**Background**

Our research group studies how a prosthetic hand can feel what it holds. We need a soft pneumatic hand with four fingers and a thumb. It will be carried by our five-axis robot arm and worked by a control unit on the bench. We build the hands ourselves for our own experiments and for partner laboratories, ten a year.

**Goals**

- Grasp and hold a mug or a ripe tomato of up to 0.2 kg.
- Curl the index, middle and ring fingers to 150 degrees, the little finger to 120 and the thumb to 90, at 150 degrees per second. Each digit moves on its own and holds any pose in between.
- Report bending, pressure on the digit and fingertip contact separately for each digit. The sensing must not stiffen the digit noticeably.
- A stop button lets every digit go limp. Releasing it must start nothing.
- A torn digit can be replaced with hand tools, keeping the palm and the other digits.

**Constraints**

- Arm interface: two M4 screws 24 mm apart and two 3 mm dowels 40 mm apart, all on one line.
- At most 240 mm from the back of the mount to the longest fingertip and 100 mm across the four fingers, cables apart.
- At most 0.35 kg on the arm.
- The wrist travels 200 mm in any direction while the control unit stays on the bench.
- Laboratory air arrives in 4 mm tube. No more than 2 bar may reach a digit.
- One 5 V adapter; 8.5 W.
- Loads: a 100 N handshake across the finger roots, 50 N from a thumb on the back of the hand, 50 N on a snagged harness, 150 N on the stop button.
- Dry indoor use at room temperature.
- Materials, bought parts and outside work: at most 1,500 euros per hand with its control unit.

# The design

**What the digits must do**

The payload comes first. 0.2 kg weighs 2 N. On the longest finger, held straight, the pad is about 73 mm beyond the first place that bends. One finger alone would therefore need 0.144 N m, plus about 0.01 for its own weight. Shared by four fingers, it comes to under 0.05 N m each, own weight included. I design for the shared grasp and check the single finger afterwards.

Where do the valves go? Independent digits that hold a pose need one valve to fill and one to vent, so ten in all. At 4.5 g each on an aluminium block of about 90 g, they would add some 135 g to a hand that I estimate at 270 g. That breaks the 0.35 kg limit, so valves and electronics stay on the bench, and only tubes and wires reach the hand.

**A digit that bends one way**

A pleated bellows finger bends easily, but its folds leave no straight run for sensors near the back. I choose a solid silicone digit, 18 mm wide and deep, with a nylon sleeve just under its skin. The sleeve is slit every 3 mm across the back and left whole on the palm side. Air swells the bore, the cloth bands stop sideways growth, the slits open, and the digit curls about the unbroken strip. There is no pivot and no bearing.

Rubber keeps its volume, so the air pressure works on the whole section inside the sleeve, about 186 mm2, at 7.8 mm from the strip. At 1.4 bar that gives 0.14 x 186 x 7.8 = 0.20 N m. I estimate 0.17 N m after the rubber's own resistance with the digit straight. At 45 degrees I rate the three lengths at 0.05, 0.06 and 0.07 N m.

The bore's size decides its life. A short digit bends over 36 mm. At 120 degrees it is 1 + 7.8 x 2.09 / 36 = 1.45 times as long there, and all that growth becomes air. A 2 mm bore would swell to about 8.7 mm, more than four times its diameter. A 5.5 mm bore swells to 9.7 mm, a stretch of 1.8. It still leaves 1.05 mm of rubber to the nearest sensor, and its round end has no corner to split from. The rubber is platinum silicone, Shore 00-50, with 980% elongation at break.

The ends of the chamber push with 0.15 x 186 = 28 N at 1.5 bar. A rigid cup at the root and a plug near the tip, both bonded to the sleeve, pass this into the cloth.

**Reading a body that stretches**

A foil strain gauge bears a few percent. Near the back of a short digit the rubber stretches by 12.2 x 2.09 / 36 = 71%. So I use rubber light guides: a clear 1 mm polyurethane core in opaque silicone, 3 mm square outside, which loses light when it is stretched or pressed. Each is a U with both ends at the root, so no electronics lie in the bending length.

There are three per digit. The top one stretches most and reads bending. The middle one reads pressure. The bottom one lies almost in the strip's plane, hardly stretches, and runs on into the fingertip. There a stiff plate gathers touch from an 11.5 mm pad onto 2 x 3 mm of guide.

The cost aim settles the optics: ordinary 3 mm LEDs and photodiodes in dark bores of the black cup, where fibre connectors would be dear thirty times over. It also gives all five digits one section, one cup, one keeper, one plug and one tip plate. Only the length differs: 63 mm for thumb and little finger, 75 for index and ring, 85 for the middle finger.

**Five roots in one palm**

Fifty digits a year suit casting in printed moulds. Cup and keeper are printed in black nylon powder, plug and tip plate in resin. That resin must be fully post-cured, or it keeps the silicone from setting.

The palm could be two machined shells, but five sockets at different angles are simpler in one resin print, which needs no tooling. The fingers stand 20 mm apart and fan out by three degrees each; the thumb is splayed 47 degrees. Each cup has 0.2 mm of play per side in its socket, fits one way round only, and is drawn against a lug by one 2.2 mm screw. A clear window over the back gives access to the wiring.

The wrist plate is 4 mm aluminium sheet like the tray's, bolted to a sawn aluminium angle that carries the arm's hole pattern. Acrylic is cheaply laser-cut and bonds to the resin palm, but even 8 mm of it would see 34 MPa at the edges of its bolt holes, and repeated hard handshakes may craze it. The handshake puts 100 N x 96 mm on the tab. Through its bolt holes that is 6 x 9,600 / (62.6 x 4²) = 58 MPa, and I estimate 133 at the holes' edges, against a yield near 190. The 3 mm angle sees 6 x 11,000 / (61 x 3²) = 120 MPa along the arm's holes, against a yield of about 170. By the plate's ratio, though, the edges of those holes see 120 x 133 / 58 = 275. The angle must become 4 mm thick, which brings them to about 155.

**Air, wires and the stop**

A regulator at 1.4 bar feeds one drilled manifold, and a relief valve at 1.5 guards it. A regulator that fails open could let in more than the relief valve lets out, so a 0.5 mm restrictor is plugged into its inlet. A small hole of diameter d passes at most 9.4 d² l/min of free air for each bar of absolute pressure. From a 10 bar line that is 9.4 x 0.5² x 11 = 26 l/min, and the relief valve is one that discharges 30 at 2 bar. From a 4 bar line it is still 9.4 x 0.5² x 5 = 12, while five digits filling together take at most 5 x 9.4 x 0.3² x 2.4 = 10. A 0.3 mm orifice in each outlet barb sets the speed. Fill valves are normally shut and vent valves normally open, so cutting their power empties every digit. The stop button also drops a self-holding relay, which only a separate start button pulls in again. The supply, stop and start leads have plugs of three widths, so they can't be exchanged.

Each digit needs twelve wires, so sixty wires and five tubes cross the hollow palm. A two-jaw clamp in the wrist takes a pull before it reaches the roots, and a second clamp on the tray protects plugs and barbs. Between them lies one loose coil. A ready-made microcontroller board with one shield on top costs less than a board of our own at this volume.

**Building and mending it**

Guides are cast and tested first, then fitted with sleeve and plug into the cup. The lamps go in and are tried for light before the pour. After it the core is drawn and a firm silicone inlet tube is bonded into its seat. Each finished digit is tested on the bench, then its ribbon and tube go ahead of it through the socket. The little finger goes in first and the thumb last, because the thumb's root lies behind the index finger's. The root screws are driven through the wrist's opening.

**Where it stands against the brief**

- Payload: to be tested. Shared by four fingers, it is within the ratings at 45 degrees, but a tighter curl leaves less, and the little finger has nothing left at 120 degrees. The torque at the curl round a mug must be worked out before release. One straight finger needs about 0.15 of its 0.17 N m; bent to 45 degrees it has 0.07 left and needs up to 0.14, so a full load on it alone is too much.
- Curl: to be tested. I expect free digits to stop near 120, 160 and 190 degrees by length. The little finger has no margin, so the regulator is trimmed up on it and locked.
- Speed: to be tested. With 0.25 mm orifices my estimate is 130 to 170 degrees per second, so some digits might fall short of 150. The barbs' 0.3 mm lifts the slowest to about 130 x (0.3 / 0.25)² = 187 and the fastest to 245, though each pose is then held less finely: a digit moves 3 to 5 degrees from one reading to the next. Whether that is fine enough is still to be asked. The barbs can be swapped during the speed tests.
- Separate poses and three signals per digit: provided; how well the signals separate is to be tested.
- Stiffening by the sensors: to be tested. The guides are rubber too, but six legs of 9 mm2 run through each digit.
- Stop: met by the circuit and the valves' resting states.
- Replacing a digit: met, with one screw once both clamps are off the harness and the digit's ribbon and tube are unplugged. For the index finger the thumb comes out first.
- Arm interface: met, with 4.5 mm holes 24 mm apart for the screws and 3 mm reamed holes 40 mm apart for the dowels, all on one line.
- Size: met, 209 mm long of 240 and 89 mm across the fingers of 100.
- Mass on the arm: to be weighed. I estimate the hand at 0.27 kg of the 0.65 kg total, but part of the harness hangs on the arm too. If they pass 0.35 kg together, the coil needs a support of its own.
- Wrist travel: met, the coil is laid for 250 mm. The clamps are about 205 mm apart, so the 200 mm asked for takes 405, and the shortest tube between them has over 460.
- Air: met in normal use, relieved at 1.5 bar of the 2 allowed; the 4 mm tube plugs into the restrictor. Behind the restrictor the relief valve should keep up with a failed regulator, 30 l/min against 26, but that is to be tested. No hand is put to use, by us or by a partner, before that test, or on a line above 10 bar.
- Power: not shown. Coils 1 A, LEDs 0.56 A, logic 0.1 A and relay 0.03 A make 8.45 W of the 8.5, which leaves nothing for the coils' tolerance. Once pulled in, the coils must be held on a lower, pulsed current.
- Handshake: to be tested. The sums hold for the plate, and for the angle once it is 4 mm thick, but the bonds, above all that of the aluminium to the resin, and the palm beside its window are unproven.
- Thumb on the back: to be tested on the window.
- Snagged harness: to be tested, both the clamp's grip and its two screws into the collar. The pull acts 10 mm beside them, so prying raises their load from 25 N to about 100 N each.
- Stop button: met. 150 N at 19 mm above the tray's floor, spread over 50 mm of the bend, gives 86 MPa in 2 mm sheet that yields near 190.
- Dry indoor use: met, since silicone, nylon, resin and aluminium need no protection at room temperature.
- Cost: not costed. Shared pieces, printing, stock lamps and the ready-made board serve it, but the 1,500 euros stays open until parts and outside work are priced.

One more weak spot is the skin over the slits. At full curl of a short digit each slit opens from 0.6 to about 3.3 mm, a strain of 450%. I will cycle the first digit before casting the rest. If its skin tears, the slits must be wider or closer together.

design.py (build123d, millimetres) builds the pieces and their assembly, and ends with product, the parts list, where each made piece names the folder of its shop programs. Its other words: bodies: what moves as one, the first standing still; joins: how the copies of a body hold; joints: a tree, each at 0 in the pose drawn; couples: gears, screws, belts and cables; cables: drawn only; order: each copy with the way it comes from, and how far; show: about six seconds of the product at work; stands: false if it is held, hung or bolted down; mounted: what a wall, door or bench holds; slings: cloth or cord fast to two bodies; part_of: the larger machine; yearly: how many are made in a year; spec: the ratings, loads, sizes and flows of such a product; drives: what moves each axis; tools: tool points with their payload. Part 1 of 2:

FILE: design.py
"""Soft pneumatic prosthetic hand with optical waveguide sensing, and the bench unit that works it."""

import functools
import math

from build123d import *


UP = (Align.CENTER, Align.CENTER, Align.MIN)
DOWN = (Align.CENTER, Align.CENTER, Align.MAX)
SIDES = (1, -1)

# ---------------------------------------------------------------- digits
# A digit's own frame: Z along it from the mouth of its socket, Y toward its back.
DIGIT_R = 9
ROOT = 12  # length in the socket
SHORT, MEDIUM, LONG = 63, 75, 85  # free lengths
BORE_D, BORE_SHORT_OF_TIP = 5.5, 21  # the air chamber fills the room between the guides, so that its wall stretches little
RIB_W, RIB_H = 2, 0.15  # the skin stands proud over each slit
SEAM_W, SEAM_H, SEAM_FIRST, SEAM_SHORT_OF_TIP = 1.2, 0.15, 7, 16  # where the mould's root and tip blocks meet its middle
CORNER_RUN = 4  # the square corners run out into the tip

# A rigid black cup is cast onto each root, and a keeper closes it behind the lamps
CUP_R, CUP_LOW, CUP_CORNER_R, CUP_EDGE = 9.2, -9.6, 1, 0.4
CUP_FLOOR, CUP_RIM = -5.5, -1
CUP_KEYWAY = 1.6  # opens the two corner pockets to the rubber
SEAT_PLAY, SEAT_LEAD_IN = 0.3, 0.2  # round lamps and pins, and over the flanges; printed holes come out up to 0.2 small
KEEPER_T, SHROUD_H, LEG_HOLE, KEEPER_INSET, POCKET_PLAY = 1.5, 3, 1.2, 0.1, 0.15
PILOTS, PILOT_D, PILOT_L = [(side * 3.3, -4.8) for side in SIDES], 2, 2  # two pins of the keeper
ROOT_SCREW_Y, ROOT_SCREW_D, ROOT_SCREW_L, ROOT_PILOT, ROOT_PILOT_L = -7.3, 2.2, 9.5, 1.7, 5.6

STUB_D, STUB_BORE = 6, 2  # air inlet of firm silicone tube, slim enough to stand between the housings
STUB_START, STUB_END = -25, 4
STUB_SEAT = 6.1  # through the cup's floor and on into the rubber; it passes the chamber's core, and leaves room for the stub's adhesive
TUBE_D = 3  # PU tube 3 x 2
NIPPLE_D, NIPPLE_BARB_D, NIPPLE_BARB_L, NIPPLE_BORE = 2.2, 2.7, 2.5, 1.5
NIPPLE_L, NIPPLE_COLLAR_D, NIPPLE_COLLAR_L = 8, 4, 1
CLAMP_SQUEEZE, CLAMP_T, CLAMP_W, CLAMP_GAP = 0.4, 0.5, 4, 0.7  # squeezes the stub's wall by 25%, behind the barb

SLEEVE_T, SLEEVE_R, SLEEVE_Y, SLEEVE_CORNER_R = 0.2, 7.9, 0.5, 4  # cloth thickness
SLEEVE_SHORT_OF_TIP = 15
SLIT_W, SLIT_PITCH, SLIT_FIRST, SLIT_SHORT_OF_TIP = 0.6, 3, 9, 21
SLIT_END = 0.6  # past the round of the sleeve, into its flank
STRIP_W, STRIP_SHORT_OF_TIP = 2.4, 6.2
NOTCH_X, NOTCH_Y = 4.4, 1.5  # in the sleeve's last band, for the long guide's knees and the plug's ears

PLUG_SHORT_OF_TIP, PLUG_L = 19, 5.5  # a clear plug closes the sleeve's far end
PLUG_HOLES, PLUG_HOLE_D = [(side * 1.8, -4.4) for side in SIDES], 2
PEG_L = 0.6  # from both walls of a groove, under the guide's bow
HORN_T, HORN_REACH, HORN_TURN = 1, 2, 30  # two forks of the plug carry the long guide's bow by its shoulders
EAR_D, EAR_PROUD, EAR_AT = 1.4, 0.5, 4.3  # a pip on each side of the fingertip

# Waveguides are cast in the U in which they lie in the digit, all with their lids toward its back
GUIDE, CORE = 3, 1
CATCH_H, CATCH_RAMP, CATCH_LAND = 0.5, 0.7, 0.3  # both ends of a guide are thickened, and catch in the root cup
GUIDES = {"top": (3.2, 4.9), "middle": (5.4, -0.4), "bottom": (6.9, -6.9)}  # x and y of the legs
LEAD_TURN = {"top": 0, "middle": -90, "bottom": 90}  # how the lamps' legs stand
GUIDE_SHORT_OF_TIP = 15  # the two short guides
LEAN, LEAN_R, LEAN_SHORT_OF_TIP = 30, 12, 20  # the long guide's bow leans toward the back, over knees wide enough to keep its light in

PAD_D, PAD_T, PAD_LEAN = 11.5, 1, 45  # tip plate
STEM_W, HOOK_T, HOOK_GAP, HOOK_BARB = 2, 1.2, 0.6, 0.6

LAMP_D, LAMP_H, FLANGE_D, FLANGE_H = 3, 4.5, 3.2, 0.7  # T-1 package with the narrow flange
PIN_PITCH, LEG, LEG_L = 2.54, 0.5, 7.5
HOUSING, HOUSING_RIB, CAVITY = (5, 2.5, 14), (1.2, 0.5), 1.6
HOUSING_WINDOW, HOUSING_WINDOW_AT = (1.2, 2.4), 4.6  # over each contact
CONTACT_GRIP = 0.04

# ---------------------------------------------------------------- palm and wrist
# The hand's frame: Z from the wrist face toward the fingers, Y toward the back, X toward the thumb.
# An oval: half width, palm side, back side, then corner and crown radius of the back and of the palm side.
COLLAR = (31, -26, 26, 22, 37, 22, 37)
BAND = (41.5, -12, 13, 6, 350, 2.5, 1500)
BAND_X, BAND_Y = 1, 6
COLLAR_Z, BAND_Z = 22, 88
MOUTH_Z = BAND_Z + ROOT
WALL = 1.8
FINGER_PITCH, FINGER_FAN = 20, 3  # half-way down the sockets
SOCKET_PLAY, LEAD_IN = 0.2, 0.5  # on each side of a root cup
LUG_W, LUG_T, LUG_TOP, LUG_HOLE = 9, 3, -5, 2.5  # each root is screwed against a lug behind its socket
THUMB_MOUTH = (41, -13, 55)
THUMB_SPLAY, THUMB_SWING, THUMB_ROLL = 47, -25, -12
THUMB_SOCKET = (11.2, -11.2, 11.2, 10.6, 11.6, 2.5, 400)
THUMB_BASE = (17.5, -17, 17, 15, 19, 13, 21)
THUMB_BASE_AT = (10, -6, COLLAR_Z - 1)
BLEND_LEGS, BLEND_SINK = (0.5, 2.5, 3, 3, 3, 3, 3, 3, 3, 2.5, 0.5), 0.1  # the fillet behind the thumb, at even steps from collar to mouth
WINDOW_EDGES = ((28.5, 13), (37.5, 10.5))  # x and y of its side edges in the collar's and the band's oval
WINDOW_T, WINDOW_PROUD = 1.2, 0.3
WINDOW_LAP, WINDOW_PLAY, TAPE = 2.5, 0.3, 0.1  # on a ledge, by clear tape that peels off for service
NAIL_NOTCH, NAIL_NOTCH_AT = (10, 4), (-30, 13, 31)  # under the window's edge, where there is no tape

RING_T, RING_W, RING_PLAY = 6, 4, 0.2
PLATE_T, PLATE_W, PLATE_LIP = 4, 5.5, 1
DRIVER_NOTCH, DRIVER_NOTCH_AT = 7, (-25, 10)  # in the eye's lip, where the thumb's root screw and its driver pass
TAB_END, TAB_CORNER_R = -46, 2
BOLT_X, BOLT_Y, BOLT_HOLE = 26, -35, 5.2  # drilled close in both pieces; 1.1 N m on the lock nuts gives 800 N
ANGLE, ANGLE_T, ANGLE_L = 20, 3, 76
ARM_HOLES_X, ARM_HOLE_AT, ARM_HOLE = 12, 12, 4.5  # two M4 screws of the arm's last joint
ARM_DOWELS_X, ARM_DOWEL = 20, 3  # reamed H7 for its two ISO 2338 dowels

WIRE_D, WIRE_PITCH, WIRES = 1.2, 1.27, 12  # rainbow ribbon, twelve ways to a digit
TUBE_PITCH, GRIP = 3.2, 0.9  # both clamps squeeze ribbons and tubes to nine tenths of their height

# The harness clamp stands across the wrist's eye, screwed to two lugs in the collar. Its jaws part at x = 0
RIBBON_Y, TUBE_Y = 8.5, -8.5  # where the stacked ribbons and the row of tubes pass it
JAW_W, FIXED_JAW_T, LOOSE_JAW_T, JAW_PLAY, JAW_EDGE = 10, 14, 10, 0.3, 0.4
JAW_SCREWS_Y, JAW_SCREW_L, JAW_PILOT_L = 18.8, 16, 7
ANCHORS, ANCHOR_W, ANCHOR_H, ANCHOR_PILOT = [(-10, side * 15.5) for side in SIDES], 7, 8, 1.8

HAND_PITCH, WRIST_HEIGHT = 25, 120
HAND = Pos(0, 0, WRIST_HEIGHT) * Rot(90 + HAND_PITCH, 0, 0)


def finger_place(step):
    """A finger's socket, so many pitches from the middle of the band."""
    return Pos(BAND_X + step * FINGER_PITCH, BAND_Y, MOUTH_Z - ROOT / 2) * Rot(0, step * FINGER_FAN, 0) * Pos(0, 0, ROOT / 2)


THUMB = Pos(THUMB_MOUTH) * Rot(0, 0, THUMB_SWING) * Rot(0, THUMB_SPLAY, 0) * Rot(0, 0, THUMB_ROLL)
DIGITS = {  # socket, free length, full curl
    "thumb": (THUMB, SHORT, 90),
    "index": (finger_place(1.5), MEDIUM, 150),
    "middle": (finger_place(0.5), LONG, 150),
    "ring": (finger_place(-0.5), MEDIUM, 150),
    "little": (finger_place(-1.5), SHORT, 120),
}
CURL_AXIS_Y = -DIGIT_R

# ---------------------------------------------------------------- bench unit, beside the hand
FOOT_H, TRAY_T, TRAY_BEND_R = 3, 2, 2
TRAY_W, TRAY_D, TRAY_H, TRAY_CORNER_R = 200, 116, 36, 4
UNIT = Pos(-260, 20, FOOT_H)  # under the middle of the tray
FEET, FOOT_D, FOOT_HOLE = [(side * 93, y) for side in SIDES for y in (-45, 51)], 10, 4.5  # M4 screws pass through them into the bench
STANDOFF_D, LOW_STANDOFF, HIGH_STANDOFF = 4.2, 8, 22
STOP_X, STOP_D, START_X, START_D, JACK_X, JACK_D, PANEL_Z = 32, 16, 66, 12, 6, 8, 21
PANEL_PLAY = 0.3

# Both boards are measured from the corner of the Arduino Mega 2560, whose holes and headers are standard.
BOARD_T = 1.6
BOARDS = Pos(-72, 50, 0) * Rot(0, 0, -90)
MEGA_L, MEGA_W = 101.6, 53.3
MEGA_HOLES = [(13.97, 2.54), (96.52, 2.54), (66.04, 35.56)]
MEGA_HEADERS = {"power": (27.94, 2.54, 8), "analog low": (50.8, 2.54, 8), "analog high": (73.66, 2.54, 8),
                "digital high": (18.8, 50.8, 10), "digital low": (45.72, 50.8, 8)}  # first pin, pins
MEGA_SOCKET_H, HEADER_H, HEADER_PIN, HEADER_PIN_L = 8.5, 2.5, 0.64, 6
SHIELD_X, SHIELD_Y, SHIELD_CORNER_R = (-1, 103), (-10, 64), 3
SHIELD_HOLES = [(x, y) for x in (SHIELD_X[0] + 4, SHIELD_X[1] - 4) for y in (SHIELD_Y[0] + 4, SHIELD_Y[1] - 4)]
BOARD_HOLE = 3.2
CHANNEL_PITCH = 18.5  # one group of amplifiers and drivers for each digit
CHANNELS = [10 + k * CHANNEL_PITCH for k in range(len(DIGITS))]
RIBBON_HEADERS = [(x, 28) for x in CHANNELS]
VALVE_HEADERS = [(x + 4, 59) for x in CHANNELS]
POWER_HEADERS = {"supply": (98.5, 12.5), "stop": (98.5, 41.3), "start": (98.5, 51)}
# Each of these leads has a plug of its own width, the live one the widest, with its two cores in the outer ways
POWER_WAYS, POWER_PITCH = {"supply": 4, "stop": 3, "start": 2}, 2.5
POWER_SPAN = {job: (ways - 1) * POWER_PITCH for job, ways in POWER_WAYS.items()}
POWER_PLUG = {job: (span + 3.5, 4.3, 8) for job, span in POWER_SPAN.items()}
POWER_SHROUD = {job: (span + 4.9, 5.75, 7) for job, span in POWER_SPAN.items()}  # JST XH
RIBBON_PLUG, VALVE_PLUG = (15.3, 5.1, 14), (8.6, 3.3, 7)
RIBBON_SHROUD, VALVE_SHROUD = (17.8, 8.1, 12.8), (9.9, 4.5, 6)  # AMPMODU II, JST PH
SHROUD_FLOOR, KEY, KEY_PLAY = 1.5, (2, 0.6), 0.2

# Manifold: Y along the row of valves, the outlets toward +X.
BLOCK_W, BLOCK_L, BLOCK_H, BLOCK_EDGE = 35, 66, 15, 0.3
MANIFOLD = Pos(25, (TRAY_D - BLOCK_L) / 2, TRAY_T)
VALVE_PITCH = 10
STATIONS = [(k - 2) * VALVE_PITCH for k in range(len(DIGITS))]
WORK_PORT, OUTER_PORT, PORT_D = 4.5, 9.5, 1.5  # the outer port is the fill valve's supply and the vent valve's exhaust
GALLERY_Z, SUPPLY_D, WORK_D, EXHAUST_Z, EXHAUST_D = 5, 4.2, 2.5, 10.5, 3.5
WORK_END = -5.5
FITTING_D, FITTING_THREAD, FITTING_DRILL = 5, 5.5, 8  # M5 pneumatic ports
VALVE_SCREWS = [(2.2, 2.4), (13.5, -2.4)]
VALVE_SCREW_D, VALVE_TAP_DRILL, VALVE_THREAD, VALVE_DRILL = 1.6, 1.25, 4.5, 5.5
BLOCK_SCREWS, BLOCK_SCREW_D, BLOCK_SCREW_HOLE = [(0, y * 29) for y in SIDES], 4, 4.5
VALVE_W, VALVE_H, VALVE_BODY, VALVE_BODY_H, VALVE_COIL = 8, 12, (0.3, 15.5), 6.5, 9
HEXAGON_H, BARB_L, ORIFICE = 3, 9, 0.3
LINE_D, LINE_SOCKET, REGULATOR_L, RESTRICTOR_L, RESTRICTOR = 4, 6, 26, 13, 0.5  # the laboratory's tube, its push-in sockets, and the restrictor's bore

# Cable clamp: ribbons and tubes pass under it along X.
SADDLE = Pos(86, 12, TRAY_T)
SADDLE_SIZE, SADDLE_CORNER_R, SADDLE_SCREWS, SADDLE_HOLE = (12, 66, 8.5), 3, [(0, side * 28) for side in SIDES], 3.4
SADDLE_RIBBONS_Y, SADDLE_TUBES_Y, SADDLE_TUBE_PITCH, SADDLE_TUBE_W = -13, 12, 4.5, 3.2
RIBBON_SLOT = (WIRES * WIRE_PITCH + 0.4, len(DIGITS) * WIRE_D * GRIP)
SADDLE_TUBES = [SADDLE_TUBES_Y + (2 - k) * SADDLE_TUBE_PITCH for k in range(len(DIGITS))]


# ================================================================ digits
def cup_section(grow=0):
    """Round on the back and square on the palm side, so that it fits its socket one way only."""
    r, low = CUP_R + grow, CUP_LOW - grow
    with BuildSketch() as section:
        with BuildLine():
            ThreePointArc((r, SLEEVE_Y), (0, SLEEVE_Y + r), (-r, SLEEVE_Y))
            FilletPolyline((-r, SLEEVE_Y), (-r, low), (r, low), (r, SLEEVE_Y), radius=CUP_CORNER_R + grow)
        make_face()
    return section.sketch


def slit_heights(free):
    return range(SLIT_FIRST, free - SLIT_SHORT_OF_TIP + 1, SLIT_PITCH)


def sleeve_section():
    """Three quarters of a ring round the guides' four upper legs, closed by two flanks and a flat strip inside the two lowest."""
    reach, corner = SLEEVE_R * math.sqrt(0.5), SLEEVE_R * math.tan(math.radians(22.5))
    with BuildSketch() as section:
        with BuildLine():
            ThreePointArc((reach, -reach), (0, SLEEVE_R), (-reach, -reach))
            FilletPolyline((-reach, -reach), (-corner, -SLEEVE_R), (corner, -SLEEVE_R), (reach, -reach), radius=SLEEVE_CORNER_R)
        make_face()
    return Pos(0, SLEEVE_Y) * section.sketch


@functools.cache
def make_sleeve(free):
    """Nylon cloth, slit from flank to flank over the back. It is bonded in the cup and round the plug, and its unbroken strip runs on to the tip plate"""
    low, far = SLEEVE_Y - SLIT_END * math.sqrt(2), DIGIT_R
    with BuildPart() as sleeve:
        with BuildSketch(Plane.XY.offset(CUP_FLOOR)):
            add(sleeve_section())
            offset(amount=-SLEEVE_T, mode=Mode.SUBTRACT)
        extrude(amount=free - SLEEVE_SHORT_OF_TIP - CUP_FLOOR)
        with BuildSketch(*[Plane.XY.offset(z - SLIT_W / 2) for z in slit_heights(free)]):
            Polygon((0, low), (far, low - far), (far, far), (-far, far), (-far, low - far), align=None)
        extrude(amount=SLIT_W, mode=Mode.SUBTRACT)
        with Locations(*[(side * (NOTCH_X + far / 2), NOTCH_Y - far, free - PLUG_SHORT_OF_TIP) for side in SIDES]):
            Box(far, 2 * far, PLUG_L, align=UP, mode=Mode.SUBTRACT)
        with Locations((0, SLEEVE_Y - SLEEVE_R + SLEEVE_T / 2, 0)):
            Box(STRIP_W, SLEEVE_T, free - STRIP_SHORT_OF_TIP, align=UP)
    return sleeve.part


def leg_place(level, z):
    return Pos(*GUIDES[level], z)


def lean_place(free):
    """The plane of the long guide's bow: the origin at the bow's centre, Z toward its crown."""
    y = GUIDES["bottom"][1]
    return Pos(0, y + LEAN_R, free - LEAN_SHORT_OF_TIP) * Rot(-LEAN, 0, 0) * Pos(0, -LEAN_R, 0)


@functools.cache
def guide_bar(level, free, width, low, high):
    """A bar along a guide's U, from low to high across its section. Both legs begin at the lamps' domes."""
    (x, y), start, leans = GUIDES[level], LAMP_H - ROOT, level == "bottom"
    top = free - LEAN_SHORT_OF_TIP if leans else free - GUIDE_SHORT_OF_TIP - x - GUIDE / 2
    bow = lean_place(free) if leans else Pos(0, y, top)
    with BuildSketch() as section:
        with Locations((0, (low + high) / 2)):
            Rectangle(width, high - low)
    with BuildPart() as bar:
        extrude(leg_place(level, start) * section.sketch, amount=top - start)
        if leans:
            revolve(leg_place(level, top) * section.sketch, Axis((0, y + LEAN_R, top), (-1, 0, 0)), LEAN)
        revolve(bow * Pos(0, -y, 0) * leg_place(level, 0) * section.sketch, Axis((0, 0, 0), (0, -1, 0)).located(bow), 90)
        mirror(about=Plane.YZ)
    return bar.part


def guide_catches(level):
    """A barb on the lid at each end of a guide, with its ramp toward the lamp."""
    (x, y), start, top = GUIDES[level], LAMP_H - ROOT, GUIDE / 2
    with BuildPart() as catches:
        with BuildSketch(*[Plane.YZ.offset(side * x) for side in SIDES]):
            with Locations((y + top, start)):
                Polygon((0, 0), (CATCH_H, CATCH_RAMP), (CATCH_H, CATCH_RAMP + CATCH_LAND), (0, CATCH_RAMP + CATCH_LAND), align=None)
        extrude(amount=GUIDE / 2, both=True)
    return catches.part


@functools.cache
def whole_guide(level, free):
    return guide_bar(level, free, GUIDE, -GUIDE / 2, GUIDE / 2) + guide_catches(level)


def make_core(level, free):
    """Clear cast polyurethane rubber, index 1.46,"""
    return guide_bar(level, free, CORE, -CORE / 2, CORE / 2)


@functools.cache
def make_lid(level, free):
    """Opaque silicone, index 1.39, poured over the core."""
    with BuildPart() as lid:
        add(guide_bar(level, free, GUIDE, CORE / 2, GUIDE / 2))
        add(guide_catches(level))
    return lid.part


@functools.cache
def make_channel(level, free):
    """The same silicone, open on the side of the digit's back."""
    with BuildPart() as channel:
        add(guide_bar(level, free, GUIDE, -GUIDE / 2, CORE / 2))
        add(make_core(level, free), mode=Mode.SUBTRACT)
    return channel.part


def lamp_places(side):
    """The three lamps on one side of a root, the lowest first."""
    return [Pos(side * x, y, -ROOT) * Rot(0, 0, side * LEAD_TURN[level]) for level, (x, y) in reversed(GUIDES.items())]


LAMP_PLACES = [place for side in SIDES for place in lamp_places(side)]


@functools.cache
def cup_hollow():
    """The sleeve's seat, and the pockets of the two lowest legs beside it."""
    x, y = GUIDES["bottom"]
    with BuildPart() as hollow:
        with BuildSketch(Plane.XY.offset(CUP_FLOOR)):
            add(sleeve_section())
            with Locations(*[(side * x, y) for side in SIDES]):
                Rectangle(GUIDE, GUIDE)
            with Locations(*[(side * (x - GUIDE / 2), y + GUIDE / 2) for side in SIDES]):
                Rectangle(CUP_KEYWAY, CUP_KEYWAY, rotation=45)
        extrude(amount=CUP_RIM - CUP_FLOOR)
    return hollow.part


@functools.cache
def make_root_cup():
    """Carbon-black nylon. Its floor closes the air chamber, and holds each lamp in line with its guide's core in a dark bore of its own.
    The guides' ends catch in their pockets and are bedded there in stiff silicone paste, which seals the bores against the pour."""
    flange_r = (FLANGE_D + SEAT_PLAY) / 2
    with BuildPart() as cup:
        extrude(Pos(0, 0, -ROOT) * cup_section(), amount=ROOT + CUP_RIM)
        add(cup_hollow(), mode=Mode.SUBTRACT)
        with Locations(*LAMP_PLACES):
            Cone(flange_r + SEAT_LEAD_IN, flange_r, SEAT_LEAD_IN, align=UP, mode=Mode.SUBTRACT)
            Cylinder(flange_r, FLANGE_H + SEAT_PLAY, align=UP, mode=Mode.SUBTRACT)
            Cylinder((LAMP_D + SEAT_PLAY) / 2, LAMP_H, align=UP, mode=Mode.SUBTRACT)
            with Locations((0, 0, LAMP_H)):
                Box(GUIDE, GUIDE, ROOT + CUP_FLOOR - LAMP_H, align=UP, mode=Mode.SUBTRACT)
        for level in GUIDES:
            add(guide_catches(level), mode=Mode.SUBTRACT)
        with Locations(*[(*at, -ROOT) for at in PILOTS]):
            Cylinder((PILOT_D + SEAT_PLAY) / 2, PILOT_L + 2 * SEAT_PLAY, align=UP, mode=Mode.SUBTRACT)
        with Locations((0, 0, -ROOT)):
            Cylinder(STUB_SEAT / 2, ROOT, align=UP, mode=Mode.SUBTRACT)
            Cone(STUB_D / 2 + CUP_EDGE, STUB_SEAT / 2, CUP_EDGE, align=UP, mode=Mode.SUBTRACT)
            with Locations((0, ROOT_SCREW_Y)):
                Cylinder(ROOT_PILOT / 2, ROOT_PILOT_L, align=UP, mode=Mode.SUBTRACT)
    return cup.part


HOUSING_PLACE = Pos(0, 0, -KEEPER_T)


def housing_section(play=0):
    """A two-way housing with its polarising rib."""
    with BuildSketch() as section:
        Rectangle(HOUSING[0] + 2 * play, HOUSING[1] + 2 * play)
        Rectangle(HOUSING_RIB[0] + 2 * play, HOUSING[1] / 2 + HOUSING_RIB[1] + play, align=(Align.CENTER, Align.MIN))
    return section.sketch


@functools.cache
def make_lamp_keeper():
    """Bonded behind the cup with black epoxy; two pins keep it inside the cup's outline. It holds the domes against the soft ends of the guides
    and covers the lamps' backs; each pocket takes a housing one way round only."""
    x, y = GUIDES["bottom"]
    with BuildPart() as keeper:
        extrude(Pos(0, 0, -ROOT) * cup_section(-KEEPER_INSET), amount=-KEEPER_T - SHROUD_H)
        chamfer(keeper.edges().group_by(Axis.Z)[0], CUP_EDGE)
        with Locations(*[(*at, -ROOT) for at in PILOTS]):
            Cylinder(PILOT_D / 2, PILOT_L, align=UP)
        chamfer(keeper.edges().group_by(Axis.Z)[-1], CUP_EDGE)
        with BuildSketch(*[Plane(place * HOUSING_PLACE) for place in LAMP_PLACES]):
            add(housing_section(POCKET_PLAY))
        extrude(amount=-SHROUD_H, mode=Mode.SUBTRACT)
        with Locations((0, y + HOUSING[0] / 2 + POCKET_PLAY, -ROOT - KEEPER_T)):
            Box(2 * (x + HOUSING[1] / 2 + POCKET_PLAY), CUP_R, SHROUD_H, align=(Align.CENTER, Align.MAX, Align.MAX), mode=Mode.SUBTRACT)
        with Locations(*LAMP_PLACES), Locations(*[(side * PIN_PITCH / 2, 0) for side in SIDES]):
            Cylinder(LEG_HOLE / 2, KEEPER_T, align=DOWN, mode=Mode.SUBTRACT)
        with Locations((0, 0, -ROOT)):
            Cylinder(STUB_D / 2 + POCKET_PLAY, KEEPER_T + SHROUD_H, align=DOWN, mode=Mode.SUBTRACT)
            with Locations((0, ROOT_SCREW_Y)):
                Cylinder(LUG_HOLE / 2, KEEPER_T, align=DOWN, mode=Mode.SUBTRACT)
    return keeper.part


def plug_place(free):
    return Pos(0, 0, free - PLUG_SHORT_OF_TIP)


@functools.cache
def make_sleeve_plug():
    """Takes the air's end thrust into the cloth. The short guides' bows are pressed past the pegs in its two grooves and hang on them, and the long
    guide's bow is sprung over its two forks. Its ears lie in the mould and keep sleeve and guides straight, and the rubber rises through its holes."""
    bow = plug_place(LONG).inverse() * lean_place(LONG)
    with BuildPart() as plug:
        with BuildSketch(Plane(bow)):
            with Locations((GUIDES["bottom"][0] - GUIDE / 2 - HORN_T, 0)):
                Rectangle(HORN_T + HORN_REACH, GUIDE + 2 * HORN_T, align=(Align.MIN, Align.CENTER))
        revolve(axis=Axis((0, 0, 0), (0, -1, 0)).located(bow), revolution_arc=HORN_TURN)
        mirror(about=Plane.YZ)
        with BuildSketch():
            add(sleeve_section())
            offset(amount=-SLEEVE_T)
        extrude(amount=PLUG_L)
        with Locations((0, 0, EAR_AT)):
            Cylinder(EAR_D / 2, 2 * (DIGIT_R + EAR_PROUD), rotation=(0, 90, 0))
        with Locations(*PLUG_HOLES):
            Cylinder(PLUG_HOLE_D / 2, PLUG_L, align=UP, mode=Mode.SUBTRACT)
        for level in ("top", "middle"):
            x, y = GUIDES[level]
            with Locations((0, y, PLUG_SHORT_OF_TIP - GUIDE_SHORT_OF_TIP - x - GUIDE / 2)):
                Cylinder(x, GUIDE - 2 * PEG_L, rotation=(90, 0, 0), mode=Mode.SUBTRACT)
        for level in GUIDES:
            add(plug_place(LONG).inverse() * whole_guide(level, LONG), mode=Mode.SUBTRACT)
    return plug.part


def tip_place(free):
    """The centre of the fingertip's ball, Z toward the middle of the pad."""
    return Pos(0, 0, free - DIGIT_R) * Rot(PAD_LEAN, 0, 0)


@functools.cache
def make_tip_plate():
    """A cap flush with the pad. Its stem bears on 2 x 3 mm of the long guide, and two hooks keep the guide under it."""
    crown = (tip_place(0).inverse() * lean_place(0) * Pos(0, 0, GUIDES["bottom"][0])).position
    on_guide = Pos(crown.Y, crown.Z) * Rot(0, 0, PAD_LEAN - LEAN)
    inner, outer, face = GUIDE / 2 + HOOK_GAP, GUIDE / 2 + HOOK_GAP + HOOK_T, GUIDE / 2
    half = [(face, face), (face, face + HOOK_GAP), (inner, face + HOOK_GAP), (inner, -face), (face - HOOK_BARB, -face),
            (face - HOOK_BARB, -face - HOOK_T / 2), (inner, -face - HOOK_T), (outer, -face - HOOK_T), (outer, outer)]
    foot = (on_guide * Pos(0, inner)).position
    with BuildPart() as plate:
        Sphere(DIGIT_R, rotation=(90, 0, 0))
        Sphere(DIGIT_R - PAD_T, rotation=(90, 0, 0), mode=Mode.SUBTRACT)
        Cylinder(PAD_D / 2, 2 * DIGIT_R, align=UP, mode=Mode.INTERSECT)
        with BuildSketch(Plane.YZ):
            with Locations(on_guide):
                Polygon(*half, *[(-y, z) for y, z in reversed(half)], align=None)
            with Locations(foot):
                Rectangle(STEM_W, DIGIT_R - PAD_T / 2 - foot.Y, align=(Align.CENTER, Align.MIN))
        extrude(amount=STEM_W / 2, both=True)
    return plate.part


@functools.cache
def digit_outside(free):
    """The skin. The tip is a ball on the palm side and keeps a square nail edge on the back; a lip covers the cup's rim."""
    ribs, seams = [(z, RIB_W, RIB_H) for z in slit_heights(free)], [(z, SEAM_W, SEAM_H) for z in (SEAM_FIRST, free - SEAM_SHORT_OF_TIP)]
    with BuildPart() as nail:
        Cylinder(DIGIT_R, DIGIT_R, align=UP, rotation=(0, 0, -90))
        Cylinder(DIGIT_R, 2 * DIGIT_R, rotation=(90, 0, 0), align=(Align.CENTER, Align.CENTER, Align.MAX), mode=Mode.INTERSECT)
    with BuildPart() as pad:
        with BuildSketch():
            Circle(DIGIT_R)
            split(bisect_by=Plane.XZ)
        revolve(axis=Axis((0, 0, 0), (-1, 0, 0)), revolution_arc=90)
    with BuildSketch(Plane.XZ) as profile:
        with BuildLine():
            last = Polyline((DIGIT_R, free - DIGIT_R), (0, free - DIGIT_R), (0, 0), (DIGIT_R, 0)) @ 1
            for z, width, proud in sorted(ribs + seams):
                Line(last, (DIGIT_R, z - width / 2))
                last = ThreePointArc((DIGIT_R, z - width / 2), (DIGIT_R + proud, z), (DIGIT_R, z + width / 2)) @ 1
            Line(last, (DIGIT_R, free - DIGIT_R))
        make_face()
    with BuildPart() as digit:
        extrude(profile.sketch, amount=DIGIT_R, dir=(0, -1, 0))
        mirror(about=Plane.YZ)
        revolve(profile.sketch, Axis.Z, 180)
        with BuildSketch(Plane.XZ):
            with Locations((DIGIT_R, free - DIGIT_R)):
                Polygon((0, 0), (CORNER_RUN, -CORNER_RUN), (CORNER_RUN, 0), align=None)
        revolve(axis=Axis.Z, mode=Mode.SUBTRACT)
        with Locations((0, 0, free - DIGIT_R)):
            add([nail.part, pad.part])
        extrude(cup_section(), amount=CUP_RIM)
    return digit.part


def air_way(free):
    """What the polished core leaves: its shank forms the stub's seat, and the rest the air chamber, whose round end has no corner to split from."""
    seat, r, end = STUB_SEAT / 2, BORE_D / 2, free - BORE_SHORT_OF_TIP
    with BuildPart() as way:
        with BuildSketch(Plane.XZ):
            with BuildLine():
                Polyline((0, end), (0, STUB_START), (seat, STUB_START), (seat, STUB_END), (r, STUB_END), (r, end - r))
                RadiusArc((r, end - r), (0, end), -r)
            make_face()
        revolve(axis=Axis.Z)
    return way.part


STUB_PLACE = Pos(0, 0, STUB_START)


def make_inlet_stub():
    """Silicone tube of 60 Shore A. Once the core is drawn, it is pushed up to the shoulder of its seat and bonded there."""
    return make_bush(STUB_BORE, STUB_D, STUB_END - STUB_START)


def digit_inserts(free):
    """What stands in the mould when a digit is poured, besides the cup with its lamps and keeper."""
    return [*(whole_guide(level, free) for level in GUIDES), make_sleeve(free),
            plug_place(free) * make_sleeve_plug(), tip_place(free) * make_tip_plate()]


@functools.cache
def make_digit(free):
    """One pour of platinum silicone, Shore 00-50 with 980% elongation at break (Ecoflex 00-50), into the cup and round the core,
    the guides, the sleeve, its plug and the tip plate."""
    with BuildPart() as digit:
        add(digit_outside(free))
        add(cup_hollow())
        for room in (air_way(free), *digit_inserts(free)):
            add(room, mode=Mode.SUBTRACT)
    return digit.part


def make_lamp():
    """Infrared LED or photodiode, its legs cropped; the dome points along +Z."""
    with BuildPart() as lamp:
        Cylinder(LAMP_D / 2, LAMP_H, align=UP)
        fillet(lamp.edges().sort_by(Axis.Z)[-1], 0.9 * LAMP_D / 2)
        Cylinder(FLANGE_D / 2, FLANGE_H, align=UP)
        with Locations(*[(side * PIN_PITCH / 2, 0, 0) for side in SIDES]):
            Box(LEG, LEG, LEG_L, align=DOWN)
    return lamp.part


CONTACT_L = LEG_L - KEEPER_T + 0.2  # behind it each wire is crimped


def make_lead_housing():
    """Its two contacts are made for 0.64 mm posts, so each is soldered to its lamp's leg through a window. The housing is bonded in the keeper's pocket."""
    with BuildPart() as housing:
        extrude(housing_section(), amount=-HOUSING[2])
        with Locations(*[(side * PIN_PITCH / 2, 0, 0) for side in SIDES]):
            Box(HEADER_PIN, HEADER_PIN, CONTACT_L, align=DOWN, mode=Mode.SUBTRACT)
            with Locations(*[(0, side * (HOUSING[1] + HEADER_PIN + LEG) / 2, -HOUSING_WINDOW_AT) for side in SIDES]):
                Box(HOUSING_WINDOW[0], HOUSING[1], HOUSING_WINDOW[1], mode=Mode.SUBTRACT)
            with Locations((0, 0, -CONTACT_L)):
                Box(CAVITY, CAVITY, HOUSING[2], align=DOWN, mode=Mode.SUBTRACT)
    return housing.part


def make_inlet_nipple():
    """A barb for the stub and one for the air tube, with a collar between them."""
    with BuildPart() as nipple:
        Cylinder(NIPPLE_COLLAR_D / 2, NIPPLE_COLLAR_L / 2, align=UP)
        Cylinder(NIPPLE_D / 2, NIPPLE_L, align=UP)
        with Locations((0, 0, NIPPLE_L)):
            Cone(NIPPLE_BARB_D / 2, NIPPLE_D / 2, NIPPLE_BARB_L, align=DOWN)
        Cylinder(NIPPLE_BORE / 2, NIPPLE_L, align=UP, mode=Mode.SUBTRACT)
        mirror(about=Plane.XY)
    return nipple.part


def make_inlet_clamp():
    """One-ear clamp, as pinched shut."""
    r = STUB_D / 2 - CLAMP_SQUEEZE
    with BuildPart() as clamp:
        with BuildSketch():
            Circle(r + CLAMP_T)
            with Locations((0, -r - 1.1)):
                RectangleRounded(3.4, 2, 0.7)
                RectangleRounded(3.4 - 2 * CLAMP_T, 2 - 2 * CLAMP_T, 0.2, mode=Mode.SUBTRACT)
            Circle(r, mode=Mode.SUBTRACT)
        extrude(amount=CLAMP_W)
    return clamp.part


# ================================================================ palm and wrist
def oval(sizes, grow=0):
    """A crowned back and palm side, four corner arcs and two short flanks."""
    half, low, high, back_r, back_crown, palm_r, palm_crown = sizes
    marks = []
    for y, r, crown, way in ((high, back_r, back_crown, 1), (low, palm_r, palm_crown, -1)):
        turn, centre = math.asin((half - r) / (crown - r)), y - way * crown
        marks += [(0, y + way * grow), ((crown + grow) * math.sin(turn), centre + way * (crown + grow) * math.cos(turn)),
                  (half + grow, centre + way * (crown - r) * math.cos(turn))]
    back, back_corner, upper, palm, palm_corner, lower = marks
    left = lambda point: (-point[0], point[1])
    with BuildSketch() as section:
        with BuildLine():
            ThreePointArc(back_corner, back, left(back_corner))
            RadiusArc(left(back_corner), left(upper), -back_r - grow)
            Line(left(upper), left(lower))
            RadiusArc(left(lower), left(palm_corner), -palm_r - grow)
            ThreePointArc(left(palm_corner), palm, palm_corner)
            RadiusArc(palm_corner, lower, -palm_r - grow)
            Line(lower, upper)
            RadiusArc(upper, back_corner, -back_r - grow)
        make_face()
    return section.sketch


AT_COLLAR, AT_BAND = Pos(0, 0, COLLAR_Z), Pos(BAND_X, BAND_Y, BAND_Z)


@functools.cache
def palm_body(grow):
    """The palm from the collar to the finger band."""
    with BuildPart() as body:
        loft([AT_COLLAR * oval(COLLAR, grow), AT_BAND * oval(BAND, grow)], ruled=True)
    return body.part


def thumb_ball(grow):
    """The ball of the thumb, from the top of the collar to the thumb's socket."""
    base = Pos(THUMB_BASE_AT) * Rot(0, 0, THUMB_SWING + THUMB_ROLL)
    with BuildPart() as ball:
        loft([base * oval(THUMB_BASE, grow), THUMB * Pos(0, 0, -ROOT) * oval(THUMB_SOCKET, grow)], ruled=True)
    return ball.part


def thumb_blend():
    """A fillet along the seam between thumb and palm, on the back of the hand; it runs out at both ends."""
    hand, thumb = palm_body(0), thumb_ball(0) + extrude(THUMB * oval(THUMB_SOCKET), amount=-ROOT)
    edges = new_edges(hand, thumb, combined=hand + thumb)
    seam = Wire.combine(edge for edge in edges if edge.center().X > COLLAR[0] - WALL and (THUMB.inverse() * edge).center().Z < -LEAD_IN).sort_by(SortBy.LENGTH)[-1]
    sections = []
    for k, leg in enumerate(BLEND_LEGS):
        at = seam @ ((k + 0.5) / len(BLEND_LEGS))
        first, second = (body.faces().sort_by_distance(at)[0].normal_at(at) for body in (hand, thumb))
        centre = at + (first + second).normalized() * leg / math.sin(math.radians(first.get_angle(second) / 2))
        feet = [body.closest_points(centre)[0] - centre for body in (hand, thumb)]
        start, end = (centre + foot + foot.normalized() * BLEND_SINK for foot in feet)
        inward, r = (feet[0] + feet[1]).normalized(), (start - centre).length
        sections.append(Face(Wire([ThreePointArc(start, centre + inward * r, end), *Polyline(end, centre + inward * (r + WALL), start).edges()])))
    return loft(sections)


def window_room(inset):
    """A wedge over the back of the palm, whose flanks cross the wall at the window's side edges."""
    sections = []
    for place, (x, y) in zip((AT_COLLAR, AT_BAND), WINDOW_EDGES):
        x -= inset * math.sqrt(2)
        with BuildSketch() as section:
            Polygon((x - 8, y - 8), (x + 20, y + 20), (-x - 20, y + 20), (8 - x, y - 8), align=None)
        sections.append(place * section.sketch)
    with BuildPart() as room:
        loft(sections, ruled=True)
        if inset:
            split(bisect_by=Plane.XY.offset(COLLAR_Z + inset), keep=Keep.TOP)
            split(bisect_by=Plane.XY.offset(BAND_Z - inset), keep=Keep.BOTTOM)
    return room.part


def digit_socket():
    """A slip fit for a root cup and its keeper; the mouth has a lead-in."""
    depth = ROOT + KEEPER_T + SHROUD_H + SOCKET_PLAY
    with BuildPart() as socket:
        extrude(Pos(0, 0, -depth) * cup_section(SOCKET_PLAY), amount=depth - LEAD_IN)
        loft([Pos(0, 0, -LEAD_IN) * cup_section(SOCKET_PLAY), Pos(0, 0, 2 * LEAD_IN) * cup_section(SOCKET_PLAY + 1.5 * LEAD_IN)], ruled=True)
    return socket.part


def root_lug():
    """Stops the root and takes its screw. Its foot is sunk in the wall, from the socket's end on."""
    face, floor, low = -ROOT - KEEPER_T, CUP_LOW - SOCKET_PLAY, 2 * CUP_LOW
    with BuildPart() as lug:
        with BuildSketch(Plane.YZ):
            Polygon((LUG_TOP, face - LUG_T), (LUG_TOP, face), (floor, face), (floor, -ROOT), (low, -ROOT), (low, face - LUG_T), align=None)
        extrude(amount=LUG_W / 2, both=True)
        with Locations((0, ROOT_SCREW_Y, face)):
            Cylinder(LUG_HOLE / 2, LUG_T, align=DOWN, mode=Mode.SUBTRACT)
    return lug.part


def anchor_lugs():
    """Two lugs on the collar's wall, flush with its end, for the harness clamp."""
    with BuildPart() as lugs:
        with BuildSketch():
            for x, y in ANCHORS:
                SlotCenterPoint((x, 1.5 * y), (x, y), ANCHOR_W)
            add(oval(COLLAR, -WALL / 2), mode=Mode.INTERSECT)
        extrude(amount=ANCHOR_H)
        with Locations(*ANCHORS):
            Cylinder(ANCHOR_PILOT / 2, ANCHOR_H, align=UP, mode=Mode.SUBTRACT)
            Cone(ANCHOR_PILOT / 2 + JAW_EDGE, ANCHOR_PILOT / 2, JAW_EDGE, align=UP, mode=Mode.SUBTRACT)
    return lugs.part

def make_palm():
    """Collar, palm, finger band and thumb socket in one print, open at the wrist and under the window."""
    sockets, blend = [place for place, _, _ in DIGITS.values()], thumb_blend()
    with BuildPart() as rebate:
        add(window_room(0))
        add(palm_body(WINDOW_PROUD - WINDOW_T - TAPE), mode=Mode.SUBTRACT)
    with BuildPart() as palm:
        extrude(oval(COLLAR), amount=COLLAR_Z)
        chamfer(palm.edges().group_by(Axis.Z)[0], LEAD_IN)
        add(palm_body(0))
        extrude(AT_BAND * oval(BAND), amount=ROOT)
        fillet(palm.edges().group_by(Axis.Z)[-1], LEAD_IN)
        add(rebate.part, mode=Mode.SUBTRACT)
        add(thumb_ball(0))
        extrude(THUMB * oval(THUMB_SOCKET), amount=-ROOT)
        add(blend)
        add(thumb_ball(-WALL), mode=Mode.SUBTRACT)
        extrude(oval(COLLAR, -WALL), amount=COLLAR_Z, mode=Mode.SUBTRACT)
        add(palm_body(-WALL), mode=Mode.SUBTRACT)
        add(window_room(WINDOW_LAP), mode=Mode.SUBTRACT)
        with Locations(*sockets):
            add(digit_socket(), mode=Mode.SUBTRACT)
        for name, (place, _, _) in DIGITS.items():
            add(place * root_lug() & (thumb_ball if name == "thumb" else palm_body)(-WALL / 2))
        add(anchor_lugs())
        with BuildSketch(Plane(NAIL_NOTCH_AT, (0, 0, 1), (1, 0, 0))):
            SlotOverall(*NAIL_NOTCH)
        extrude(amount=2 * WALL + WINDOW_LAP, both=True, mode=Mode.SUBTRACT)
    return palm.part


def make_window():
    """The back of the palm, in clear resin."""
    with BuildPart() as window:
        add(palm_body(WINDOW_PROUD))
        add(window_room(WINDOW_PLAY), mode=Mode.INTERSECT)
        add(palm_body(WINDOW_PROUD - WINDOW_T), mode=Mode.SUBTRACT)
    return window.part


def make_wrist_ring():
    """Locates the collar on the wrist plate and widens its bond."""
    with BuildPart() as ring:
        with BuildSketch():
            add(oval(COLLAR, RING_W))
            add(oval(COLLAR, RING_PLAY), mode=Mode.SUBTRACT)
        extrude(amount=RING_T)
    return ring.part


def make_wrist_plate():
    """Wires and tubes pass its eye, which locates their clamp; its tab is bolted to the angle."""
    with BuildPart() as plate:
        with BuildSketch() as outline:
            add(oval(COLLAR, PLATE_W))
            Rectangle(2 * (COLLAR[0] + PLATE_W), -TAB_END, align=(Align.CENTER, Align.MAX))
            fillet(outline.vertices().group_by(Axis.Y)[0], TAB_CORNER_R)
            add(oval(COLLAR, -WALL - PLATE_LIP), mode=Mode.SUBTRACT)
            with Locations(DRIVER_NOTCH_AT):
                Circle(DRIVER_NOTCH / 2, mode=Mode.SUBTRACT)
            with Locations(*[(side * BOLT_X, BOLT_Y) for side in SIDES]):
                Circle(BOLT_HOLE / 2, mode=Mode.SUBTRACT)
        extrude(amount=PLATE_T)
    return plate.part


JAW_SCREWS = [Pos(0, side * JAW_SCREWS_Y, -JAW_W / 2) * Rot(0, 90, 0) for side in SIDES]  # on the parting, Z toward the loose jaw


def jaw(thickness):
    """A strip of the wrist's eye, from the parting toward +X, with half of the ribbons' slot and half of the tubes'."""
    with BuildPart() as strip:
        with BuildSketch():
            add(oval(COLLAR, -WALL - PLATE_LIP - JAW_PLAY))
            Rectangle(thickness, 2 * COLLAR[2], align=(Align.MIN, Align.CENTER), mode=Mode.INTERSECT)
            with Locations((0, RIBBON_Y)):
                RectangleRounded(RIBBON_SLOT[1], RIBBON_SLOT[0], WIRE_D / 2, mode=Mode.SUBTRACT)
            with Locations((0, TUBE_Y)):
                RectangleRounded(TUBE_D * GRIP, len(DIGITS) * TUBE_PITCH, WIRE_D / 2, mode=Mode.SUBTRACT)
        extrude(amount=-JAW_W)
        chamfer(strip.edges().filter_by(Plane.XY), JAW_EDGE)
    return strip.part


def make_fixed_jaw():
    """Takes a pull on the harness into the collar, so that none reaches the digits' roots."""
    with BuildPart() as fixed:
        add(mirror(jaw(FIXED_JAW_T), Plane.YZ, mode=Mode.PRIVATE))
        with Locations(*JAW_SCREWS):
            Cylinder(ROOT_PILOT / 2, JAW_PILOT_L, align=DOWN, mode=Mode.SUBTRACT)
            Cone(ROOT_PILOT / 2, ROOT_PILOT / 2 + JAW_EDGE, JAW_EDGE, align=DOWN, mode=Mode.SUBTRACT)
        with Locations(*ANCHORS):
            Cylinder(LUG_HOLE / 2, JAW_W, align=DOWN, mode=Mode.SUBTRACT)
    return fixed.part


def make_loose_jaw():
    """Two screws draw it onto the fixed jaw, just behind the wrist, before both are pushed into the eye."""
    with BuildPart() as loose:
        add(jaw(LOOSE_JAW_T))
        with Locations(*JAW_SCREWS):
            Cylinder(LUG_HOLE / 2, LOOSE_JAW_T, align=UP, mode=Mode.SUBTRACT)
    return loose.part


ANGLE_BOLT_AT = 12  # from the heel
ANGLE_PLACE = Pos(0, BOLT_Y - ANGLE_BOLT_AT, -PLATE_T) * Rot(-90, 0, 0)


def make_mounting_angle():
    """Stock angle 20 x 20 x 3, its heel along X; the upright leg takes the wrist plate, the lying one the arm."""
    with BuildPart() as angle:
        with BuildSketch(Plane.YZ):
            Polygon((0, 0), (ANGLE, 0), (ANGLE, ANGLE_T), (ANGLE_T, ANGLE_T), (ANGLE_T, ANGLE), (0, ANGLE), align=None)
        extrude(amount=ANGLE_L / 2, both=True)
        with BuildSketch(Plane.XZ):
            with Locations(*[(side * BOLT_X, ANGLE_BOLT_AT) for side in SIDES]):
                Circle(BOLT_HOLE / 2)
        extrude(amount=-ANGLE_T, mode=Mode.SUBTRACT)
        with Locations(*[(side * ARM_HOLES_X, ARM_HOLE_AT) for side in SIDES]):
            Cylinder(ARM_HOLE / 2, ANGLE_T, align=UP, mode=Mode.SUBTRACT)
        with Locations(*[(side * ARM_DOWELS_X, ARM_HOLE_AT) for side in SIDES]):
            Cylinder(ARM_DOWEL / 2, ANGLE_T, align=UP, mode=Mode.SUBTRACT)
    return angle.part


# ================================================================ bench unit
def on_tray(place, points):
    return [tuple((place * Pos(point)).position)[:2] for point in points]


def tray_holes():
    """Centre and diameter of each hole in the tray's floor."""
    return [*((point, STANDOFF_D) for point in on_tray(BOARDS, MEGA_HOLES + SHIELD_HOLES) + on_tray(SADDLE, SADDLE_SCREWS)),
            *((point, BLOCK_SCREW_HOLE) for point in on_tray(MANIFOLD, BLOCK_SCREWS)), *((point, FOOT_HOLE) for point in FEET)]


PANEL_HOLES = [(STOP_X, STOP_D + PANEL_PLAY), (START_X, START_D + PANEL_PLAY), (JACK_X, JACK_D + PANEL_PLAY)]
PANEL = Pos(0, -TRAY_D / 2, PANEL_Z) * Rot(90, 0, 0)  # its outer face


def make_tray():
    """A floor with one upright edge for the stop and start buttons and the supply socket."""
    front = -TRAY_D / 2
    with BuildPart() as tray:
        with BuildSketch(Plane.YZ) as profile:
            Polygon((front, 0), (-front, 0), (-front, TRAY_T), (front + TRAY_T, TRAY_T), (front + TRAY_T, TRAY_H), (front, TRAY_H), align=None)
            fillet(profile.vertices().sort_by_distance((front, 0))[0], TRAY_BEND_R + TRAY_T)
            fillet(profile.vertices().sort_by_distance((front + TRAY_T, TRAY_T))[0], TRAY_BEND_R)
        extrude(amount=TRAY_W / 2, both=True)
        fillet(tray.edges().filter_by(Axis.Z).group_by(Axis.Y)[-1] + tray.edges().filter_by(Axis.Y).group_by(Axis.Z)[-1], TRAY_CORNER_R)
        for point, d in tray_holes():
            with Locations(point):
                Cylinder(d / 2, TRAY_T, align=UP, mode=Mode.SUBTRACT)
        for x, d in PANEL_HOLES:
            with Locations(PANEL * Pos(x, 0, 0)):
                Cylinder(d / 2, TRAY_T, align=DOWN, mode=Mode.SUBTRACT)
    return tray.part


def make_cable_clamp():
    """Squeezes the stacked ribbons and the five tubes onto the tray, so that the arm's travel pulls on no plug or barb."""
    with BuildPart() as clamp:
        with BuildSketch():
            RectangleRounded(*SADDLE_SIZE[:2], SADDLE_CORNER_R)
            with Locations(*SADDLE_SCREWS):
                Circle(SADDLE_HOLE / 2, mode=Mode.SUBTRACT)
        extrude(amount=SADDLE_SIZE[2])
        chamfer(clamp.edges().group_by(Axis.Z)[-1], LEAD_IN)
        with BuildSketch(Plane.YZ):
            with Locations((SADDLE_RIBBONS_Y, 0)):
                RectangleRounded(RIBBON_SLOT[0], 2 * RIBBON_SLOT[1], WIRE_D / 2)
            with Locations(*[(y, 0) for y in SADDLE_TUBES]):
                SlotOverall(2 * TUBE_D * GRIP, SADDLE_TUBE_W, rotation=90)
        extrude(amount=SADDLE_SIZE[0], both=True, mode=Mode.SUBTRACT)
    return clamp.part


VALVE_PLACES = {job: [Pos(0, y, BLOCK_H) * Rot(0, 0, turn) for y in STATIONS] for job, turn in (("fill", 180), ("vent", 0))}
VALVE_SCREW_PLACES = [place * Pos(point) for places in VALVE_PLACES.values() for place in places for point in VALVE_SCREWS]
OUTLETS = [Pos(BLOCK_W / 2, y, GALLERY_Z) * Rot(0, 90, 0) for y in STATIONS]
SUPPLY_PORTS = [Pos(-OUTER_PORT, side * BLOCK_L / 2, GALLERY_Z) * Rot(-side * 90, 0, 0) for side in SIDES]
VALVE_PORTS = [(x, y, z) for y in STATIONS for x, z in ((-OUTER_PORT, GALLERY_Z), (-WORK_PORT, GALLERY_Z), (WORK_PORT, GALLERY_Z), (OUTER_PORT, EXHAUST_Z))]


def make_manifold():
    """One supply gallery feeds five fill valves; each digit's cross gallery leads to its outlet and its vent valve."""
    with BuildPart() as block:
        Box(BLOCK_W, BLOCK_L, BLOCK_H, align=UP)
        chamfer(block.edges().group_by(Axis.Z)[-1], BLOCK_EDGE)
        for x, z, d in ((-OUTER_PORT, GALLERY_Z, SUPPLY_D), (OUTER_PORT, EXHAUST_Z, EXHAUST_D)):
            with Locations((x, 0, z)):
                Cylinder(d / 2, BLOCK_L, rotation=(90, 0, 0), mode=Mode.SUBTRACT)
        with Locations(*OUTLETS):
            Cylinder(WORK_D / 2, BLOCK_W / 2 - WORK_END, align=DOWN, mode=Mode.SUBTRACT)
            Cylinder(SUPPLY_D / 2, FITTING_DRILL, align=DOWN, mode=Mode.SUBTRACT)
        with Locations(*OUTLETS, *SUPPLY_PORTS):
            Cylinder(FITTING_D / 2, FITTING_THREAD, align=DOWN, mode=Mode.SUBTRACT)
        for x, y, z in VALVE_PORTS:
            with Locations((x, y, z)):
                Cylinder(PORT_D / 2, BLOCK_H - z, align=UP, mode=Mode.SUBTRACT)
        with Locations(*VALVE_SCREW_PLACES):
            Cylinder(VALVE_SCREW_D / 2, VALVE_THREAD, align=DOWN, mode=Mode.SUBTRACT)
            Cylinder(VALVE_TAP_DRILL / 2, VALVE_DRILL, align=DOWN, mode=Mode.SUBTRACT)
        with Locations(*BLOCK_SCREWS):
            Cylinder(BLOCK_SCREW_D / 2, BLOCK_H, align=UP, mode=Mode.SUBTRACT)
    return block.part


def make_valve():
    """8 mm manifold valve: a body with its gasket and two ports, and the coil behind it."""
    start, end = VALVE_BODY
    corner = (Align.MIN, Align.CENTER, Align.MIN)
    with BuildPart() as valve:
        with Locations((start, 0, 0)):
            Box(end - start, VALVE_W, VALVE_BODY_H, align=corner)
        with Locations((end, 0, 0)):
            Box(VALVE_COIL, VALVE_W, VALVE_H, align=corner)
        chamfer(valve.edges().filter_by(Axis.X).group_by(Axis.Z)[-1], 1)
        with Locations(*VALVE_SCREWS):
            Cylinder(0.9, VALVE_BODY_H, align=UP, mode=Mode.SUBTRACT)
        with BuildSketch(Plane.XZ):
            with Locations(((WORK_PORT + OUTER_PORT) / 2, 0)):
                Rectangle(OUTER_PORT - WORK_PORT + PORT_D, 3, align=(Align.CENTER, Align.MIN))
                Rectangle(OUTER_PORT - WORK_PORT - PORT_D, 1.5, align=(Align.CENTER, Align.MIN), mode=Mode.SUBTRACT)
        extrude(amount=PORT_D / 2, both=True, mode=Mode.SUBTRACT)
    return valve.part


def fitting_stud():
    """The M5 stud and hexagon of an air fitting."""
    with BuildPart() as stud:
        Cylinder(FITTING_D / 2, 4, align=DOWN)
        with BuildSketch():
            RegularPolygon(7 / 2, 6, major_radius=False)
        extrude(amount=HEXAGON_H)
    return stud.part


def make_barb():
    """Its orifice sets the digit's speed."""
    with BuildPart() as barb:
        add(fitting_stud())
        Cylinder(NIPPLE_D / 2, BARB_L, align=UP)
        with Locations((0, 0, BARB_L)):
            Cone(NIPPLE_BARB_D / 2, NIPPLE_D / 2, NIPPLE_BARB_L, align=DOWN)
        Cylinder(NIPPLE_BORE / 2, 3 * BARB_L, mode=Mode.SUBTRACT)
        Cylinder(NIPPLE_BORE / 2, 2 * ORIFICE, align=UP)
        Cylinder(ORIFICE / 2, 2 * ORIFICE, align=UP, mode=Mode.SUBTRACT)
    return barb.part


def make_relief_valve():
    with BuildPart() as valve:
        add(fitting_stud())
        with Locations((0, 0, HEXAGON_H)):
            Cylinder(4, 12, align=UP)
        chamfer(valve.edges().sort_by(Axis.Z)[-1], 1)
    return valve.part


def make_regulator():
    """In line, with its knob upward and a 4 mm push-in socket for the laboratory's air."""
    with BuildPart() as regulator:
        add(fitting_stud())
        with Locations((0, -2, HEXAGON_H)):
            Box(14, 18, 16, align=UP)
        with Locations((0, 0, 19)):
            Cylinder(4.5, 7, align=UP)
        with Locations(Pos(0, -11, 11) * Rot(90, 0, 0)):
            Cylinder(4, 5, align=UP)
            with Locations((0, 0, 5)):
                Cylinder(6, 8, align=UP)
        Cylinder(1.2, 60, mode=Mode.SUBTRACT)
        with Locations((0, 0, REGULATOR_L)):
            Cylinder(LINE_D / 2, LINE_SOCKET, align=DOWN, mode=Mode.SUBTRACT)
    return regulator.part


def make_restrictor():
    """Plugged into the regulator's socket, with a socket of its own for the laboratory's tube. It lets in less than the relief valve can let out."""
    with BuildPart() as restrictor:
        Cylinder(LINE_D / 2, LINE_SOCKET, align=DOWN)
        Cylinder(4.5, RESTRICTOR_L, align=UP)
        Cylinder(1.2, 2 * LINE_SOCKET, mode=Mode.SUBTRACT)
        Cylinder(RESTRICTOR / 2, RESTRICTOR_L, align=UP, mode=Mode.SUBTRACT)
        with Locations((0, 0, RESTRICTOR_L)):
            Cylinder(LINE_D / 2, LINE_SOCKET, align=DOWN, mode=Mode.SUBTRACT)
    return restrictor.part


def header_place(name):
    x, y, pins = MEGA_HEADERS[name]
    return Pos(x + (pins - 1) * PIN_PITCH / 2, y, 0)


def make_microcontroller():
    """Arduino Mega 2560: board, USB and supply sockets, processor, headers."""
    with BuildPart() as mega:
        Box(MEGA_L, MEGA_W, BOARD_T, align=Align.MIN)
        for x, y, size in ((1.7, 38.1, (16, 12, 11)), (4.5, 7.8, (13, 9, 11)), (52, 28, (14, 14, 1.2)), (95.25, 29.2, (5, 45.7, MEGA_SOCKET_H))):
            with Locations((x, y, BOARD_T)):
                Box(*size, align=UP)
        for name, (_, _, pins) in MEGA_HEADERS.items():
            with Locations(header_place(name) * Pos(0, 0, BOARD_T)):
                Box(pins * PIN_PITCH, PIN_PITCH, MEGA_SOCKET_H, align=UP)
                with Locations((0, 0, MEGA_SOCKET_H)), GridLocations(PIN_PITCH, 0, pins, 1):
                    Box(1, 1, HEADER_PIN_L, align=DOWN, mode=Mode.SUBTRACT)
        with Locations(*MEGA_HOLES):
            Cylinder(BOARD_HOLE / 2, BOARD_T, align=UP, mode=Mode.SUBTRACT)
    return mega.part


def make_shield():
    """Fifteen LED supplies and current-to-voltage amplifiers, ten valve drivers, and the relay that keeps them off after a stop."""
    with BuildPart() as shield:
        with BuildSketch():
            with Locations((sum(SHIELD_X) / 2, sum(SHIELD_Y) / 2)):
                RectangleRounded(SHIELD_X[1] - SHIELD_X[0], SHIELD_Y[1] - SHIELD_Y[0], SHIELD_CORNER_R)
            with Locations(*SHIELD_HOLES):
                Circle(BOARD_HOLE / 2, mode=Mode.SUBTRACT)
        extrude(amount=BOARD_T)
    return shield.part


def make_pin_header(pins):
    with BuildPart() as header:
        Box(pins * PIN_PITCH, PIN_PITCH, HEADER_H, align=DOWN)
        with GridLocations(PIN_PITCH, 0, pins, 1):
            Box(HEADER_PIN, HEADER_PIN, HEADER_H + HEADER_PIN_L, align=DOWN)
    return header.part


def make_plug(size):
    """A crimp housing with a key on one side, standing on its header's floor."""
    with BuildPart() as plug:
        with Locations((0, 0, SHROUD_FLOOR)):
            Box(*size, align=UP)
            with Locations((0, (size[1] + KEY[1]) / 2, 0)):
                Box(*KEY, size[2], align=UP)
    return plug.part


def make_shroud(outside, plug):
    """The header for that plug."""
    with BuildPart() as header:
        Box(*outside, align=UP)
        add(make_plug((plug[0] - CONTACT_GRIP, plug[1] - CONTACT_GRIP, plug[2])), mode=Mode.SUBTRACT)
        with Locations((0, plug[1] / 2, SHROUD_FLOOR)):
            Box(KEY[0] + KEY_PLAY, plug[1], plug[2], align=UP, mode=Mode.SUBTRACT)
    return header.part


STOP_BODY_L, START_BODY_L, JACK_BODY_L = 26, 18, 13


def make_stop_button():
    """Latching mushroom button for a 16 mm hole."""
    with BuildPart() as button:
        Cylinder(STOP_D / 2, 12, align=DOWN)
        Cylinder(7, STOP_BODY_L, align=DOWN)
        Cylinder(10, 3, align=UP)
        Cylinder(6, 9, align=UP)
        with Locations((0, 0, 9)):
            Cylinder(12, 7, align=UP)
        fillet(button.edges().sort_by(Axis.Z)[-1], 4)
    return button.part


def make_start_button():
    """Momentary button for a 12 mm hole, sunk in its bezel."""
    with BuildPart() as button:
        Cylinder(7, 3, align=UP)
        chamfer(button.edges().sort_by(Axis.Z)[-1], 1)
        Cylinder(START_D / 2, 10, align=DOWN)
        Cylinder(5, START_BODY_L, align=DOWN)
        with Locations((0, 0, 3)):
            Cylinder(4.5, 0.5, align=DOWN, mode=Mode.SUBTRACT)
    return button.part
